**Background**

A firm hires out take-out robots to injection moulding shops. Each robot needs a pneumatic runner gripper: a small two-jaw tool that takes hold of the sprue, pulls the runner out of the open mould and drops it into a granulator. Hired units run day and night, often with glass-filled plastics, and are overhauled between hires. About 600 grippers a year are needed.

**Goals**

- Grip with 45 N at each jaw tip, at 0.5 MPa.
- Hold a runner of up to 1 kg, and resist a pull of 27 N on it in any direction.
- Take sprues of 2 to 12 mm diameter, standing up to 1 mm off the gripper's centre line while still fixed in the mould.
- Reach at least 30 mm past the gripper's body with the jaws shut.
- Last two million grips between overhauls.
- Let a workshop with a bench press replace worn parts.

Marks on the runner do not matter, since it is ground up.

**Constraints**

- Size, with jaws in any position and the air connection included: at most 130 mm long, 55 mm wide and 18 mm thick. The tool works in narrow gaps between moulded parts.
- Mass: at most 160 g.
- Mounting: the robot's 12 mm frame clamp (shank 12 0/-0.06 mm, 16 mm long), or a flat plate with three M5 screws. Two of these stand 25 mm apart; the third is on the centre line, 31.5 mm ahead.
- Supply: one 4 x 2.5 mm hose with filtered air at 0.4 to 0.5 MPa from a 3/2 valve. There is no electrical connection.
- The area is guarded, so the runner may drop if the air fails.
- Surrounding air is at 10 to 60 °C, with plastic dust.
- This is a middle-priced tool: cost matters, but less than a stopped machine.

**Design reasoning**

**What the sprue asks of the tips**

A 12 mm sprue needs room on both sides as the robot moves in, so I aim for about 19 mm between the open tips. The load cases are 45 N outward on each tip, 27 N on the runner in any direction, and 0.5 MPa in the cylinder. A 1 kg runner weighs 9.8 N, so 27 N leaves (27 - 9.8) / 1 = 17 m/s² for the robot's acceleration.

Parallel jaws would hold a round sprue better, but they need sliding guides in abrasive dust. I choose swinging jaws, each on one pin. Ten degrees of opening gives 18.9 mm at the outermost teeth. The price is that the faces diverge on a thick sprue, and the teeth must make up for that.

**Air shuts, a spring opens**

With one hose, a spring must do one of the two strokes. If it gripped, it would need 45 x 47.4 = 2,130 N mm on each jaw. Air at 0.4 MPa gives only 91 N x 24.1 mm = 2,190 N mm with the piston chosen below, which leaves almost nothing to open against friction. So air grips and the spring opens. The grip goes with the air, which the brief allows.

**Twice the piston area in a thin body**

A piston along the centre line would send its rod through the front M5 hole. I put the cylinder across the body instead, with two pistons back to back and air between them. Each pushes the tail of one jaw outward.

A round bore in an 18 mm body with 2 mm walls is 14 mm across and gives 77 N at 0.5 MPa. That needs a lever of about 35 mm. The longer tails and the longer, thicker body would add over 30 g, which breaks the mass limit. An oblong bore of 21.5 x 12 mm fits a 16 mm body. Its area is 9.5 x 12 + π x 6² = 227 mm², so each piston gives 113 N.

The bore lies between the mounting holes, with about 2 mm of metal to the rear pair and 3 mm to the front one.

**Where the heel pushes**

A round heel of 8 mm radius on each tail bears on the piston's flat pad. With the jaws shut it touches 24.1 mm behind the pivot, which is 3.3 mm behind the piston's axis. A centred heel would lose 113 x 3.3 = 370 N mm, or 8 N at the tip before friction. Moving the bore back instead would cut into the rear M5 holes.

The offset tips the piston, so its skirt runs on round the tail and guides it over 12.9 mm. The side force on its ends is 113 x 3.3 / 12.9 = 29 N shut, and up to 113 x 4.8 / 12.9 = 42 N near the open end.

At the shut tips, (113 x 24.1 - 45 x 7.3) / 47.4 = 50.5 N before friction. I estimate that greased contacts and seal drag take 5 to 6 N. That leaves about 45 N, with no margin.

**One spring for both jaws**

A compression spring crosses the body 7.3 mm ahead of the pivots and sits in a pocket of each jaw. It gives 36 N open and 45 N shut. At the open piston that is 36 x 7.3 / 25.6 = 10 N, against an estimated seal drag of 3 to 5 N.

**Off-centre sprues and the ends of travel**

Geared jaws would drag a fixed sprue toward the centre. Mine have no link but the air and the spring, so each closes until it touches.

The tips meet after each jaw has turned 11.2 degrees. One jaw alone can go on to 11.7 degrees, about 0.4 mm past the centre line, where its shoulder meets a nose on the body. That also stops the piston at 5.1 mm, with the back of its seal still 1.1 mm inside the unbroken bore.

Opening ends when the piston heads meet. A ledge 0.1 mm under each open tail keeps the pair from drifting to one side.

**Teeth that outlast glass fibre**

The jaws are hardened 42CrMo4. Aluminium would be lighter, but glass-filled sprues would wear its teeth. Two crossing sets of vee grooves, at 45 degrees to the blade, leave pyramids 0.4 mm high, which resist a pull both along and across the blade.

The weakest section is behind the spring pocket, where 5.4 x 8 mm of solid steel remains. The stress is 45 x 40 / (8 x 5.4² / 6) = 46 MPa.

Each pivot carries 113 + 45 + 45 = 203 N. On a 4 mm dowel in double shear that is 203 / (2 x 12.6) = 8 MPa.

**A body that is also the cylinder**

The body is 7075-T6; steel would make it about 150 g on its own. At 600 a year I mill it from bar and turn the shank in one piece with it. A casting would need its own tool, and pores could leak through the 2 mm walls. Even taken as a clamped strip 21.5 mm wide, such a wall sees 0.5 x 21.5² / (2 x 2²) = 29 MPa.

The bore is polished and hard anodised for the seals. Cutters reach it from both open sides, so there is no cover or joint.

The jaws are laser-cut from plate, milled, hardened, then ground on their faces and bores. They are symmetrical in thickness, so one part serves both sides.

The pistons are milled acetal. A mould would need slides for the seal groove, and their parting lines would cross it. The lip seals are nitrile, moulded to the oblong, because a stretched round ring would not press evenly on the straight flanks.

**Air path and bought parts**

Hose, barb fitting, M5 port and a 2.5 mm drilling along the shank lead to the middle of the cylinder. A channel in each piston head lets the air spread while the heads touch. The fitting, its gasket and the two 4 x 14 mm dowels are bought. There is no cable.

**Assembly and overhaul**

1. Grease the bore. Fit the seals, lips toward the heads, and push one piston in from each side.
2. Pass the spring through its hole.
3. Slide in the first jaw until it lies on the ledge and the curved ramp beside it. These bring its bore close to the pin hole, and the pin is pressed in from above.
4. Catch the spring's free end in the second jaw, push that home against 36 N and press its pin.
5. Screw in the fitting with its gasket, test, and stick on the label.

For an overhaul the pins are pressed out through their open holes. Jaws, pistons and seals then come out sideways.

**Check against the brief**

- 45 N at each tip: to be tested. The estimate is 45 N shut; if the greased contacts have twice the friction I assume, it is 42 N. The blades must then be 4 mm shorter, for 42 x 47.4 / 43.4 = 46 N and a reach of 31 mm.
- 27 N pull and 1 kg: to be tested, at both 0.5 and 0.4 MPa. Square to the plane in which the jaws swing, a friction of 0.3 gives 2 x 45 x 0.3 = 27 N, with nothing spare. Along the shank, a 12 mm sprue needs 0.41, because the faces diverge by 6 degrees each. This depends on the teeth biting; if they give less, they must be cut coarser. A pull toward one jaw upsets the balance between the unlinked jaws, so the runner shifts sideways until one of them meets its stop, a 12 mm sprue by about 3.5 mm; the buyer has yet to be asked whether it may. At 0.4 MPa the shut tips give at most (91 x 24.1 - 45 x 7.3) / 47.4 = 39 N, so even square to that plane the teeth must give 27 / (2 x 39) = 0.35 or more; if they don't, the pistons or their levers must grow.
- Sprues of 2 to 12 mm: met; the tips open to 18.9 mm and close to nothing.
- 1 mm off centre: met only at nominal sizes, in the outer 13 mm of the blades; a 2 mm sprue needs one jaw to reach the centre line, and its tip can pass it by 0.4 mm. An error of 0.1 mm at nose or shoulder moves the tip by 0.1 x 47.7 / 12 = 0.4 mm, so their tolerances must be worked out before release.
- Reach past the body: met, 35 mm shut.
- Size: met, at 116 mm long, 46 mm wide (jaws shut) and 16.1 mm thick over the label.
- Mass: met, 143 g.
- Clamp, screws and single hose: met, with a flat plate on the face that has no label.
- 10 to 60 °C: the piston grows 21.35 x 87e-6 x 40 = 0.07 mm more than the bore, and keeps about half of its 0.15 mm play; the seals are to be tested warm.
- Plastic dust: to be tested. The bore is open outside the pistons, and no wiper keeps dust off it; if the seals wear early, each piston needs one.
- Two million grips: to be tested, seals and heel pads first. The spring's fatigue and the heels' pressure on the acetal are still to be calculated.
- Overhaul with a bench press: met, though how often the aluminium holes can take a new pin is to be tested. A worn cylinder means a new body.
- Cost: not costed. The one-piece body and ground jaws take the most machine time.

design.py (build123d, millimetres) builds the pieces and their assembly, and ends with product, the parts list, where each made piece names the folder of its shop programs. Its other words: bodies: what moves as one, the first standing still; joins: how the copies of a body hold; joints: a tree, each at 0 in the pose drawn; stops: copies that meet at the end of a range; followers: pushed along until they touch; springs: their two ends; order: each copy with the way it comes from, and how far; show: about six seconds of the product at work; stands: false if it is held, hung or bolted down; mounted: what a wall, door or bench holds; part_of: the larger machine; yearly: how many are made in a year; spec: the ratings, loads, sizes and flows of such a product; drives: what moves each axis; tools: tool points with their payload.

FILE: design.py
"""Single-acting pneumatic runner gripper with steel jaws: 45 N, 12 mm shank.

Air enters through the shank, between two oblong pistons in a cross bore. They push the jaws'
heels outward, which shuts the toothed blades. A spring ahead of the pivots opens them again.
x runs from the body's rear face to the tips, y across the width, z up from the lower face.
"""
from math import asin, ceil, cos, degrees, pi, radians, sin, sqrt, tan

from build123d import *


# Body
BODY_L, BODY_W, BODY_T = 52, 39, 16
MID = BODY_T / 2
CORNER = 5  # front corners, cut off at 45 degrees
NOSE_X, NOSE_W = 53.4, 12.4  # the nose stops the jaws' shoulders; its width at the foot
NOSE_ROOT_R = 3.2  # left by a 6 mm cutter
FRONT_BEVEL, EDGE_CHAMFER, EDGE_BREAK = 3, 1.3, 0.2  # the same on the underside
SHANK_D, SHANK_L = 11.95, 16  # 12 0/-0.06 once anodised, for a 12 mm frame clamp
SHANK_CHAMFER, SHANK_ROOT_R = 1.2, 0.25
M5, M5_PITCH, M5_CORE, M5_SINK = 5, 0.8, 4.2, 5.8  # ISO 261 M5 x 0.8: mounting holes and air port
MOUNT_X, MOUNT_SPAN, MOUNT_AHEAD = 4.5, 25, 31.5
MOUNT_HOLES = [(MOUNT_X, MOUNT_SPAN / 2), (MOUNT_X, -MOUNT_SPAN / 2), (MOUNT_X + MOUNT_AHEAD, 0)]
PORT_THREAD_L, PORT_DRILL_L, PORT_SINK = 7, 9.5, 5.2
AIR_D, DRILL_POINT = 2.5, 118  # drilling from the port to the middle of the cylinder
LEAD_IN, LEAD_ANGLE = 0.3, 30  # on the forks, and on the spring's hole and seats

# Cylinder: an oblong bore right across the body, polished to Ra 0.4
BORE_X, BORE_L, BORE_H = 19.7, 21.5, 12
STRAIGHT = (BORE_L - BORE_H) / 2  # from its middle to the centre of each round end
MOUTH, MOUTH_ANGLE = 0.5, 20  # the seal's lead-in, 1.4 long, for a lip that stands 0.38 over the bore at most
RELIEF = 0.8  # beside the jaw slot the front end is set back, so that the lip passes the slot's edges over 0.2 clear

# Pivots
PIVOT_X, PIVOT_Y = 40.5, 13.5
PIVOTS = [(PIVOT_X, PIVOT_Y), (PIVOT_X, -PIVOT_Y)]
PIN_D, PIN_L, PIN_CHAMFER = 4, 14, 0.5  # ISO 8734 dowel
PIN_DISH_D, PIN_DISH = 2.3, 0.2
PIN_HOLE_D, PIN_SINK = 3.98, 4.8  # press fit in both cheeks

# Jaw slots. Ledge and ramp are a nest for the open jaw: pushed home, it lies with its bore on the pin hole.
SLOT_W = 8.1
SLOT_FLOOR_Y = 8.4
LUG_R, NEST_GAP = 4, 0.15  # the jaw's lug, and its gap to the ramp; the pin's chamfer takes that up
TAIL_RISE = 1  # the open tail's inner face lies so far outside the pivot, and so clears the piston's front edge when shut
LEDGE_Y = PIVOT_Y + TAIL_RISE - 0.1  # just under the tail, it keeps the open jaws centred
RAMP_R, LEDGE_R = 16, 2.2  # the floor rises to the ledge in the slotting cutter's arc
BELLY_R = RAMP_R - NEST_GAP  # the jaw's face that lies along the ramp, tangent to the lug
RAMP_Y = SLOT_FLOOR_Y + RAMP_R
RAMP_X = PIVOT_X + sqrt((BELLY_R - LUG_R) ** 2 - (RAMP_Y - PIVOT_Y) ** 2)
LEDGE_X = RAMP_X - sqrt(RAMP_R**2 - (RAMP_Y - LEDGE_Y) ** 2)

# Jaw, about its pivot: x along the gripping face, y outward
JAW_T = 8
JAW_OPEN = 10  # degrees from parallel, at rest
JAW_BORE_D, JAW_BORE_SINK = 4.03, 4.7  # running fit on the pin
TAIL_L, KNEE_L, BACK = 26.8, 4, 8.8  # tail end and knee behind the pivot; the tail's outer face
SHOULDER_L, TIP_L, FACE = 13.25, 48.2, 12.5  # shoulder and tip ahead of the pivot; the teeth's crests
BLADE_TAPER = 18
TIP_R, KNEE_R, TAIL_R, ROOT_R, CREST_R = 1.5, 5, 1, 2.2, 0.5
BLEND_R = 6  # between heel and tail
HEEL_L, HEEL_R = 24.3, 8  # the round heel that the piston pushes; so far behind the pivot, it gives the rated grip
TOOTH_PITCH, TOOTH_DEPTH, TOOTH_ANGLE = 1.45, 0.4, 45  # two crossing sets of 90 degree grooves
GROOVES = ceil((TIP_L - SHOULDER_L + JAW_T / tan(radians(TOOTH_ANGLE))) / TOOTH_PITCH)
FIRST_GROOVE = (SHOULDER_L + TIP_L - (GROOVES - 1) * TOOTH_PITCH) / 2  # where it crosses the face's middle line
SEAT_L, SEAT_D, SEAT_DEPTH = 7, 6.2, 3.5  # spring seat ahead of the pivot
SEAT_TILT = JAW_OPEN / 2  # square to the spring near mid stroke

# Piston, along z from its stop face. Its skirt runs on round the jaw's tail, so that it is guided over 12.9 against the heel's offset.
PISTON_PLAY = 0.15  # leaves the acetal room to grow beside a warm mould
PISTON_L, PISTON_H = BORE_L - PISTON_PLAY, BORE_H - PISTON_PLAY
PAD_Z, PISTON_T = 11, 13.5  # the pad that the heel bears on, and the skirt's end
FORK_W, FORK_BACK, FORK_R = 8.4, 8.2, 2.2  # room for the tail in the skirt; its rear wall behind the axis
CHANNEL_W, CHANNEL_DEPTH = 6, AIR_D / 2  # the two heads meet, and this keeps an air space between them
HEAD_T, PISTON_CHAMFER = 2.8, 0.3
GROOVE_W, GROOVE_DEPTH = 3.2, 2.4  # depth from the bore

# Lip seal, moulded to the oblong in NBR of 75 Shore A
SEAL_T, SEAL_HEEL = 2.8, 2.2  # height, and width of its back
HOLLOW_DEPTH, HOLLOW_W = 1.9, 0.5  # the U between the lips, and its floor
LIP_T = 0.85
LIP_PRELOAD = 0.15  # each lip stands so far proud when free: 11% squeeze in all

# Return spring, 3.1 N/mm: 36 N with the jaws open and 45 N shut. That is 10 to 13.6 N on each piston, against 3 to 5 N of seal drag.
SPRING_D, SPRING_WIRE, SPRING_COILS = 5.5, 0.9, 22
SPRING_FREE, SPRING_FITTED = 40, 28.1
SPRING_X, SPRING_HOLE_D = 47.8, 6

# Barb fitting, M5 for a 4 x 2.5 hose, and its gasket
HEX_AF, HEX_T, HEX_CORNERS_D = 7, 2.4, 7.9
STEM_D, STEM_L, BARB_D, BARB_L, BARB_TIP_D = 2.7, 7, 3.4, 2.3, 2.4
FITTING_BORE_D = 1.8
FITTING_THREAD_L = 6
GASKET_D, GASKET_T, GASKET_R = 7.8, 0.8, 0.3  # its thickness as tightened
GASKET_FREE_T = 1  # squeezed 20%

# Label, left blank
LABEL_X, LABEL_W, LABEL_R, LABEL_T = 20, 20, 1, 0.1

# Travel and force: at 0.5 MPa, 113 N on a lever of 24 to 48, less spring, friction and seal drag, gives 45 N at each tip when shut and 49 N open
HEEL_Y = (PAD_Z + HEEL_R - PIVOT_Y + HEEL_L * sin(radians(JAW_OPEN))) / cos(radians(JAW_OPEN))  # the open jaw rests on its piston
GRIP_L = TIP_L - CREST_R  # the outermost teeth
SHUT = round(JAW_OPEN + degrees(asin((PIVOT_Y - FACE) / GRIP_L)), 1)  # both jaws turn so far, and the tips meet
SWING = round(JAW_OPEN + degrees(asin((PIVOT_X + SHOULDER_L - NOSE_X) / (FACE - CREST_R))), 1)  # one alone goes on until its shoulder meets the nose
SHUT_STROKE, STROKE = (round(PIVOT_Y + (Rot(Z=JAW_OPEN - a) * Pos(-HEEL_L, HEEL_Y)).position.Y - HEEL_R - PAD_Z, 2) for a in (SHUT, SWING))
PRESSURE, GRIP_N, PULL_N, STROKE_SECONDS = 0.5, 45, 27, 0.08  # MPa; N at each tip; N on the runner
PISTON_N = int(PRESSURE * ((BORE_L - BORE_H) * BORE_H + pi * BORE_H**2 / 4))

ON_FLOOR = (Align.CENTER, Align.CENTER, Align.MIN)


def corner_at(sketch, x, y):
    return sketch.vertices().sort_by_distance((x, y, 0))[0]


def body_outline():
    """The block from above, with its cut corners and its nose."""
    nose = NOSE_X - BODY_L
    half = [(0, BODY_W / 2), (BODY_L - CORNER, BODY_W / 2), (BODY_L, BODY_W / 2 - CORNER), (BODY_L, NOSE_W / 2), (NOSE_X, NOSE_W / 2 - nose)]
    with BuildSketch() as outline:
        Polygon(*[(x, -y) for x, y in half], *half[::-1], align=None)
        fillet([corner_at(outline, BODY_L, side * NOSE_W / 2) for side in (1, -1)], NOSE_ROOT_R)
    return outline.sketch


def slot_outline():
    """The left jaw slot from above: ledge, ramp and floor."""
    with BuildSketch() as slot:
        with BuildLine():
            Polyline((RAMP_X, SLOT_FLOOR_Y), (NOSE_X, SLOT_FLOOR_Y), (NOSE_X, BODY_W), (BORE_X, BODY_W), (BORE_X, LEDGE_Y), (LEDGE_X, LEDGE_Y))
            RadiusArc((LEDGE_X, LEDGE_Y), (RAMP_X, SLOT_FLOOR_Y), -RAMP_R)
        make_face()
        fillet(corner_at(slot, LEDGE_X, LEDGE_Y), LEDGE_R)
    return slot.sketch


def make_body():
    shank_axis = Axis((0, 0, MID), (1, 0, 0))
    with BuildPart() as body:
        extrude(body_outline(), amount=BODY_T)

        # Chamfers on the four long edges
        with BuildSketch(Plane.YZ) as section:
            with Locations((0, MID)):
                Rectangle(BODY_W, BODY_T)
            chamfer(section.vertices(), EDGE_CHAMFER)
        extrude(amount=NOSE_X, mode=Mode.INTERSECT)

        # Bevels over the front face and nose; broken rear edges
        with BuildSketch(Plane.XZ) as side_view:
            Rectangle(NOSE_X, BODY_T, align=Align.MIN)
            chamfer(side_view.vertices().group_by(Axis.X)[-1], FRONT_BEVEL)
            chamfer(side_view.vertices().group_by(Axis.X)[0], EDGE_BREAK)
        extrude(amount=BODY_W / 2, both=True, mode=Mode.INTERSECT)

        # Shank, in one piece with the block
        with BuildSketch(Plane.XY.offset(MID)) as shank:
            r = SHANK_D / 2
            Polygon((-SHANK_L, 0), (1, 0), (1, r + 1), (0, r + 1), (0, r), (-SHANK_L, r), align=None)
            chamfer(corner_at(shank, -SHANK_L, r), SHANK_CHAMFER)
            fillet(corner_at(shank, 0, r), SHANK_ROOT_R)
        revolve(axis=shank_axis)

        # Cylinder bore
        with BuildSketch(Plane.XZ):
            with Locations((BORE_X, MID)):
                SlotOverall(BORE_L, BORE_H)
        extrude(amount=BODY_W / 2, both=True, mode=Mode.SUBTRACT)

        # Jaw slots, from the bore to the front, with a lead-in on each cheek
        with BuildSketch(Plane.XY.offset(MID)):
            add(slot_outline())
            mirror(about=Plane.XZ)
        extrude(amount=SLOT_W / 2, both=True, mode=Mode.SUBTRACT)
        with BuildSketch(Plane((BORE_X, 0, MID), (0, 1, 0), (1, 0, 0))):
            with Locations((BODY_W / 2, 0)):
                Trapezoid(SLOT_W + 2 * LEAD_IN, LEAD_IN / tan(radians(LEAD_ANGLE)), 90 - LEAD_ANGLE, rotation=90, align=(Align.CENTER, Align.MIN))
            mirror(about=Plane.YZ)
        extrude(amount=BODY_L - BORE_X, mode=Mode.SUBTRACT)

        for side in (1, -1):
            # The seal's lead-in at the mouth
            mouth = Plane((BORE_X, side * BODY_W / 2, MID), (1, 0, 0), (0, -side, 0))
            with BuildSketch(mouth):
                SlotOverall(BORE_L + 2 * MOUTH, BORE_H + 2 * MOUTH)
            extrude(amount=MOUTH / tan(radians(MOUTH_ANGLE)), taper=MOUTH_ANGLE, mode=Mode.SUBTRACT)

            # The relief down to the ledge, and under it a second lead-in, back to the bore
            with BuildSketch(mouth.offset(BODY_W / 2 - LEDGE_Y)) as relief:
                with Locations((RELIEF, 0)):
                    SlotOverall(BORE_L, BORE_H)
            extrude(amount=LEDGE_Y - BODY_W / 2, mode=Mode.SUBTRACT)
            extrude(relief.sketch, amount=2 * RELIEF / tan(radians(MOUTH_ANGLE)), taper=MOUTH_ANGLE, mode=Mode.SUBTRACT)

            # Half of the spring's cross hole
            with Locations(Plane((SPRING_X, side * SLOT_FLOOR_Y, MID), (1, 0, 0), (0, side, 0))):
                CounterSinkHole(SPRING_HOLE_D / 2, SPRING_HOLE_D / 2 + LEAD_IN, SLOT_FLOOR_Y, 2 * LEAD_ANGLE)

        # Mounting threads and pin holes, right through and countersunk on both faces
        for face in (Plane.XY.offset(BODY_T), Plane.XY.reverse()):
            with Locations(face):
                with Locations(*MOUNT_HOLES):
                    CounterSinkHole(M5 / 2, M5_SINK / 2, MID, 90)
                with Locations(*PIVOTS):
                    CounterSinkHole(PIN_HOLE_D / 2, PIN_SINK / 2, MID, 90)

        # Air port and the drilling to the cylinder
        with BuildSketch(Plane((-SHANK_L, 0, MID))):
            point = (M5_CORE - AIR_D) / 2 / tan(radians(DRILL_POINT / 2))
            Polygon((0, 0), (SHANK_L + BORE_X, 0), (SHANK_L + BORE_X, AIR_D / 2), (PORT_DRILL_L + point, AIR_D / 2), (PORT_DRILL_L, M5_CORE / 2),
                    (PORT_THREAD_L, M5_CORE / 2), (PORT_THREAD_L, M5 / 2), ((PORT_SINK - M5) / 2, M5 / 2), (0, PORT_SINK / 2), align=None)
        revolve(axis=shank_axis, mode=Mode.SUBTRACT)
    return body.part


def jaw_outline():
    """Blade, neck, pivot lug, belly, tail and heel. While the jaw is open, the tail lies along the ledge and the belly along the ramp."""
    def tail_face(x):
        return x, TAIL_RISE / cos(radians(JAW_OPEN)) - x * tan(radians(JAW_OPEN))

    ramp = Vector(RAMP_X - PIVOT_X, RAMP_Y - PIVOT_Y)
    belly_start = Vector(ramp.X - sqrt(BELLY_R**2 - (ramp.Y - TAIL_RISE) ** 2), TAIL_RISE).rotate(Axis.Z, -JAW_OPEN)
    belly_end = -LUG_R * ramp.normalized().rotate(Axis.Z, -JAW_OPEN)
    tip_outer = (TIP_L, BACK - (TIP_L + KNEE_L) * tan(radians(BLADE_TAPER)))
    with BuildSketch() as outline:
        with Locations((-HEEL_L, HEEL_Y)):
            Circle(HEEL_R)
        with Locations((-TAIL_L, 0)):
            Rectangle(TAIL_L, BACK, align=Align.MIN, mode=Mode.INTERSECT)
        with BuildLine():
            Polyline((0, -LUG_R), (SHOULDER_L, -LUG_R), (SHOULDER_L, -FACE), (TIP_L, -FACE), tip_outer, (-KNEE_L, BACK), (-TAIL_L, BACK), tail_face(-TAIL_L), belly_start)
            RadiusArc(belly_start, belly_end, -BELLY_R)
            RadiusArc(belly_end, (0, -LUG_R), -LUG_R)
        make_face()
        fillet(corner_at(outline, *tail_face(HEEL_R - HEEL_L)), BLEND_R)
        fillet(corner_at(outline, belly_start.X, belly_start.Y), LEDGE_R)
        fillet(corner_at(outline, SHOULDER_L, -LUG_R), ROOT_R)
        fillet([corner_at(outline, x, -FACE) for x in (SHOULDER_L, TIP_L)], CREST_R)
        fillet(corner_at(outline, *tip_outer), TIP_R)
        fillet(corner_at(outline, -KNEE_L, BACK), KNEE_R)
        fillet([corner_at(outline, -TAIL_L, y) for y in (0, BACK)], TAIL_R)
    return outline.sketch


def make_jaw():
    with BuildPart() as jaw:
        extrude(jaw_outline(), amount=JAW_T / 2, both=True)

        # Pivot bore
        for face in (Plane.XY, Plane.XY.reverse()):
            with Locations(face.offset(JAW_T / 2)):
                CounterSinkHole(JAW_BORE_D / 2, JAW_BORE_SINK / 2, JAW_T / 2, 90)

        # Spring seat
        seat = Plane(Pos(SEAT_L, -LUG_R) * Rot(Z=-SEAT_TILT) * Rot(X=90))
        with Locations(seat):
            Hole(SEAT_D / 2, SEAT_DEPTH)
        with Locations(seat.offset(-LEAD_IN)):
            Cone(SEAT_D / 2, SEAT_D / 2 + 3 * LEAD_IN, 3 * LEAD_IN, align=ON_FLOOR, mode=Mode.SUBTRACT)

        # Teeth: two crossing sets of vee grooves leave rows of pyramids
        spacing = TOOTH_PITCH * sin(radians(TOOTH_ANGLE))
        flank = TOOTH_DEPTH + 0.05
        for hand in (1, -1):
            along = Vector(hand * cos(radians(TOOTH_ANGLE)), 0, sin(radians(TOOTH_ANGLE)))
            with BuildSketch(Plane((FIRST_GROOVE, -FACE, 0), x_dir=Vector(0, 1, 0).cross(along), z_dir=along)):
                with Locations(*[(k * spacing, TOOTH_DEPTH) for k in range(GROOVES)]):
                    Polygon((-flank, -flank), (flank, -flank), (0, 0), align=None)
            extrude(amount=TIP_L, both=True, mode=Mode.SUBTRACT)
    return jaw.part


def make_piston():
    with BuildPart() as piston:
        with BuildSketch():
            SlotOverall(PISTON_L, PISTON_H)
        extrude(amount=PISTON_T)
        chamfer(piston.faces().filter_by(Plane.XY).edges(), PISTON_CHAMFER)

        # Seal groove
        with BuildSketch(Plane.XY.offset(HEAD_T)):
            SlotOverall(BORE_L, BORE_H)
            SlotOverall(BORE_L - 2 * GROOVE_DEPTH, BORE_H - 2 * GROOVE_DEPTH, mode=Mode.SUBTRACT)
        extrude(amount=GROOVE_W, mode=Mode.SUBTRACT)

        # Fork for the tail, with its lead-in; the skirt's cheeks end where the front round end begins
        with BuildSketch(Plane.XY.offset(PAD_Z)):
            with Locations((-FORK_BACK, 0)):
                RectangleRounded(PISTON_L, FORK_W, FORK_R, align=(Align.MIN, Align.CENTER))
            with Locations((STRAIGHT, 0)):
                Rectangle(BORE_H, BORE_H, align=(Align.MIN, Align.CENTER))
        extrude(amount=PISTON_T - PAD_Z, mode=Mode.SUBTRACT)
        with BuildSketch(Plane.XY.offset(PISTON_T)):
            with Locations((-FORK_BACK - LEAD_IN, 0)):
                RectangleRounded(PISTON_L, FORK_W + 2 * LEAD_IN, FORK_R + LEAD_IN, align=(Align.MIN, Align.CENTER))
        extrude(amount=-LEAD_IN, taper=45, mode=Mode.SUBTRACT)

        # Air channel in the head, open to the drilling at the rear
        with BuildSketch():
            SlotCenterToCenter(2 * STRAIGHT, CHANNEL_W)
            Rectangle(PISTON_L, CHANNEL_W, align=(Align.MAX, Align.CENTER))
        extrude(amount=CHANNEL_DEPTH, mode=Mode.SUBTRACT)
    return piston.part


def make_piston_seal():
    """A U-cup as moulded: its lips, at z = 0, face the air and stand proud of bore and groove. Each has a chamfered nose."""
    fitted = GROOVE_DEPTH / 2
    lip = fitted + LIP_PRELOAD
    half = [(SEAL_HEEL / 2, SEAL_T), (SEAL_HEEL / 2, HOLLOW_DEPTH), (lip, LIP_PRELOAD), (fitted, 0), (lip - LIP_T, 0), (HOLLOW_W / 2, HOLLOW_DEPTH)]
    with BuildPart() as seal:
        with BuildSketch(Plane.YZ.offset(STRAIGHT)):
            with Locations(((BORE_H - GROOVE_DEPTH) / 2, 0)):
                Polygon(*half[::-1], *[(-x, y) for x, y in half], align=None)
        revolve(axis=Axis((STRAIGHT, 0, 0), (0, 0, -1)), revolution_arc=180)
        extrude(seal.faces().filter_by(Plane.YZ), amount=STRAIGHT, dir=(-1, 0, 0))
        mirror(about=Plane.YZ)
    return seal.part


def make_return_spring():
    with BuildPart() as spring:
        with BuildSketch():
            Circle(SPRING_D / 2)
            Circle(SPRING_D / 2 - SPRING_WIRE, mode=Mode.SUBTRACT)
        extrude(amount=SPRING_FITTED)
    return spring.part


def make_pivot_pin():
    with BuildPart() as pin:
        Cylinder(PIN_D / 2, PIN_L)
        chamfer(pin.edges().filter_by(GeomType.CIRCLE), PIN_CHAMFER)
        with Locations(*pin.faces().filter_by(Plane.XY)):
            Hole(PIN_DISH_D / 2, PIN_DISH)
    return pin.part


def make_barb_fitting():
    """The hexagon stands on z = 0; the thread points to -z."""
    with BuildPart() as fitting:
        with BuildSketch():
            RegularPolygon(HEX_AF / 2, 6, major_radius=False)
            Circle(HEX_CORNERS_D / 2, mode=Mode.INTERSECT)
        extrude(amount=HEX_T)
        with BuildSketch(Plane.XZ):
            tip = HEX_T + STEM_L
            thread = [(0, -FITTING_THREAD_L), (M5_CORE / 2, -FITTING_THREAD_L), (M5 / 2, (M5 - M5_CORE) / 2 - FITTING_THREAD_L), (M5 / 2, 0)]
            barbs = [(STEM_D / 2, tip - 2 * BARB_L), (BARB_D / 2, tip - 2 * BARB_L), (STEM_D / 2, tip - BARB_L), (BARB_D / 2, tip - BARB_L), (BARB_TIP_D / 2, tip)]
            Polygon(*thread, (STEM_D / 2, HEX_T), *barbs, (0, tip), align=None)
        revolve(axis=Axis.Z)
        Hole(FITTING_BORE_D / 2)
    return fitting.part


def make_gasket():
    with BuildPart() as gasket:
        Cylinder(GASKET_D / 2, GASKET_FREE_T)
        fillet(gasket.edges().filter_by(GeomType.CIRCLE), GASKET_R)
        Hole(M5 / 2)
    return gasket.part


def make_label():
    with BuildPart() as label:
        with BuildSketch():
            RectangleRounded(LABEL_W, LABEL_W, LABEL_R)
        extrude(amount=LABEL_T)
    return label.part


LEFT, RIGHT = Location((0, 0, MID)), Location((0, 0, MID), (180, 0, 0))  # the right side is the left, turned over
ON_PIVOT = Location((PIVOT_X, PIVOT_Y, 0), (0, 0, JAW_OPEN))

if __name__ == "__main__":
    body, jaw, piston, seal = make_body(), make_jaw(), make_piston(), make_piston_seal()
    spring, pin, fitting, gasket, label = make_return_spring(), make_pivot_pin(), make_barb_fitting(), make_gasket(), make_label()
    in_bore = Location((BORE_X, 0, 0), (-90, 0, 0))
    in_groove = in_bore * Location((0, 0, HEAD_T + GROOVE_W - SEAL_T))
    on_port = Location((-SHANK_L, 0, MID), (0, -90, 0))
    assembly = Compound(children=[
        Location() * body,  # Body-1
        LEFT * ON_PIVOT * jaw,  # Jaw-1
        RIGHT * ON_PIVOT * jaw,  # Jaw-2
        LEFT * in_bore * piston,  # Piston-1
        RIGHT * in_bore * piston,  # Piston-2
        LEFT * in_groove * seal,  # Piston seal-1
        RIGHT * in_groove * seal,  # Piston seal-2
        Location((SPRING_X, -SPRING_FITTED / 2, MID), (-90, 0, 0)) * spring,  # Return spring-1
        *[Location((x, y, MID)) * pin for x, y in PIVOTS],  # Pivot pin
        on_port * Location((0, 0, GASKET_T / 2)) * gasket,  # Gasket-1
        on_port * Location((0, 0, GASKET_T)) * fitting,  # Barb fitting-1
        Location((LABEL_X, 0, BODY_T)) * label,  # Label-1
    ])

SIDES = [("left", 1, 1), ("right", 2, -1)]  # name, number of its copies, way along y
TIP_X, TIP_Y, _ = (ON_PIVOT * Pos(GRIP_L, -FACE)).position
INLET_X = -(SHANK_L + GASKET_T + HEX_T + STEM_L)


def both_pistons(stroke, seconds):
    """One port feeds both pistons, so they move together."""
    return {"move": {f"{side} piston": stroke for side, n, way in SIDES}, "seconds": seconds}


product = {
    "name": "Pneumatic runner gripper with serrated steel jaws, 45 N",
    "yearly": 600,
    "part_of": "take-out robot of an injection moulding machine",
    "stands": False,
    "mounted": ["Body-1"],  # by its shank, or by its three M5 holes
    "pieces": {
        "Body": {"folder": "body", "material": "aluminium 7075-T6", "finish": "#939a48 anodised aluminium"},
        "Jaw": {"folder": "jaw", "material": "alloy steel 42CrMo4", "finish": "satin chrome"},
        "Piston": {"folder": "piston", "material": "acetal (POM)", "finish": "black plastic"},
        "Return spring": {"folder": "return_spring", "material": "spring steel", "finish": "steel"},
        "Label": {"folder": "label", "material": "PET", "finish": "white plastic"},
        # The grease on seals, bore, pins and heels is left undrawn
        "Piston seal": {"folder": "piston_seal", "material": "rubber NBR", "finish": "black rubber"},
        "Pivot pin": {"bought": "hardened and ground dowel pin ISO 8734 4 m6 x 14", "material": "bearing steel 100Cr6", "finish": "steel", "grams": 1.4},
        "Barb fitting": {"bought": "straight barb fitting M5 for 4 x 2.5 hose, nickel-plated brass, 1 MPa", "material": "brass C360", "finish": "nickel", "grams": 1.9,
                         "threads": [{"male": True, "d": M5, "pitch": M5_PITCH, "from": [0, 0, 0], "to": [0, 0, -FITTING_THREAD_L]}]},
        "Gasket": {"bought": "M5 port gasket, NBR on a steel core", "material": "rubber NBR", "finish": "black rubber", "grams": 0.1},
    },
    "bodies": {
        "body": ["Body-1"],
        **{f"{side} jaw": [f"Jaw-{n}"] for side, n, way in SIDES},
        **{f"{side} piston": [f"Piston-{n}", f"Piston seal-{n}"] for side, n, way in SIDES},
    },
    # The label is held by its own adhesive
    "joins": [["Pivot pin-1", "Body-1", "press"], ["Pivot pin-2", "Body-1", "press"], ["Label-1", "Body-1", "glue"]],
    # Each range is that of one side alone; when both close, the tips meet first, at SHUT.
    "joints": [
        *[{"name": f"{side} piston", "type": "slide", "on": "body", "moves": f"{side} piston",
           "at": [BORE_X, way * HEAD_T, MID], "axis": [0, way, 0], "range": [0, STROKE]} for side, n, way in SIDES],
        *[{"name": f"{side} jaw", "type": "hinge", "on": "body", "moves": f"{side} jaw",
           "at": [PIVOT_X, way * PIVOT_Y, MID], "axis": [0, 0, -way], "range": [0, SWING]} for side, n, way in SIDES],
    ],
    "followers": [{"joint": f"{side} jaw", "between": [f"Jaw-{n}", f"Piston-{n}"], "toward": -1} for side, n, way in SIDES],
    # A piston's outward stroke ends through its jaw, when the shoulder meets the nose
    "stops": [
        *[{"joint": f"{side} piston", "at": 0, "between": ["Piston-1", "Piston-2"]} for side, n, way in SIDES],
        *[{"joint": f"{side} jaw", "at": SWING, "between": [f"Jaw-{n}", "Body-1"]} for side, n, way in SIDES],
    ],
    "springs": [{"copy": "Return spring-1", "from": ["right jaw", [SPRING_X, -SPRING_FITTED / 2, MID]], "to": ["left jaw", [SPRING_X, SPRING_FITTED / 2, MID]]}],
    # The body is the cylinder of both pistons. The only supply is air at 0.4 to 0.5 MPa from the robot's 3/2 valve; nothing is electric.
    "drives": [{"joint": f"{side} piston", "by": ["Body-1", f"Piston-{n}"], "rated": PISTON_N, "peak": PISTON_N,
                "speed": round(SHUT_STROKE / STROKE_SECONDS), "brake": False} for side, n, way in SIDES],
    "tools": [{"on": "Jaw-1", "at": [TIP_X, TIP_Y, MID], "payload_kg": 1}],
    # Each seal is stretched over its piston's head
    # The second jaw takes the spring's end while that stands outside the slot. One arm holds the jaw in its nest, and the other presses the pin.
    "order": [
        {"put": ["Body-1"]},
        *[step for side, n, way in SIDES for step in (
            {"group": f"{side} piston", "steps": [{"put": [f"Piston-{n}"]}, {"put": [f"Piston seal-{n}"], "from": [0, -way, 0], "travel": 10}]},
            {"put": [f"@{side} piston"], "from": [0, way, 0], "travel": 25})],
        {"put": ["Return spring-1"], "from": [0, 1, 0], "travel": 35},
        *[step for side, n, way in SIDES for step in (
            {"put": [f"Jaw-{n}"], "from": [0, way, 0], "travel": 20},
            {"put": [f"Pivot pin-{n}"], "from": [0, 0, 1], "travel": 20})],
        {"put": ["Gasket-1"], "from": [-1, 0, 0], "travel": 10},
        {"put": ["Barb fitting-1"], "from": [-1, 0, 0], "travel": 10},
        {"put": ["Label-1"], "from": [0, 0, 1], "travel": 10},
    ],
    "show": [both_pistons(SHUT_STROKE, 1.2), both_pistons(SHUT_STROKE, 0.8), both_pistons(0, 1.2),
             both_pistons(SHUT_STROKE, 0.8), both_pistons(SHUT_STROKE, 1.0), both_pistons(0, 1.0)],
    "spec": {
        "size": [116, 43, 16],
        "grams": 143,
        "mates": [["Body-1", "M5"]],
        "work": [{"drive": f"{side} piston", "by": "fluid", "out": f"{side} jaw", "travel": SWING,
                  "newtons": GRIP_N * TIP_L, "rated": PISTON_N} for side, n, way in SIDES],
        "loads": [
            {"in": "Body-1", "bar": 10 * PRESSURE},
            *[{"on": f"Jaw-{n}", "newtons": GRIP_N, "way": [0, way, 0], "at": [TIP_X, way * TIP_Y, MID]} for side, n, way in SIDES],
            {"on": "Jaw-1", "newtons": PULL_N, "way": [0, 0, -1], "at": [TIP_X, TIP_Y, MID]},
        ],
        # The passage ends in the chamber between the pistons, and the air leaves by the way it came
        "flows": [{"of": "air", "bar": 10 * PRESSURE, "in": [INLET_X + 1, 0, MID], "out": [BORE_X, 0, MID], "bore": FITTING_BORE_D}],
    },
}
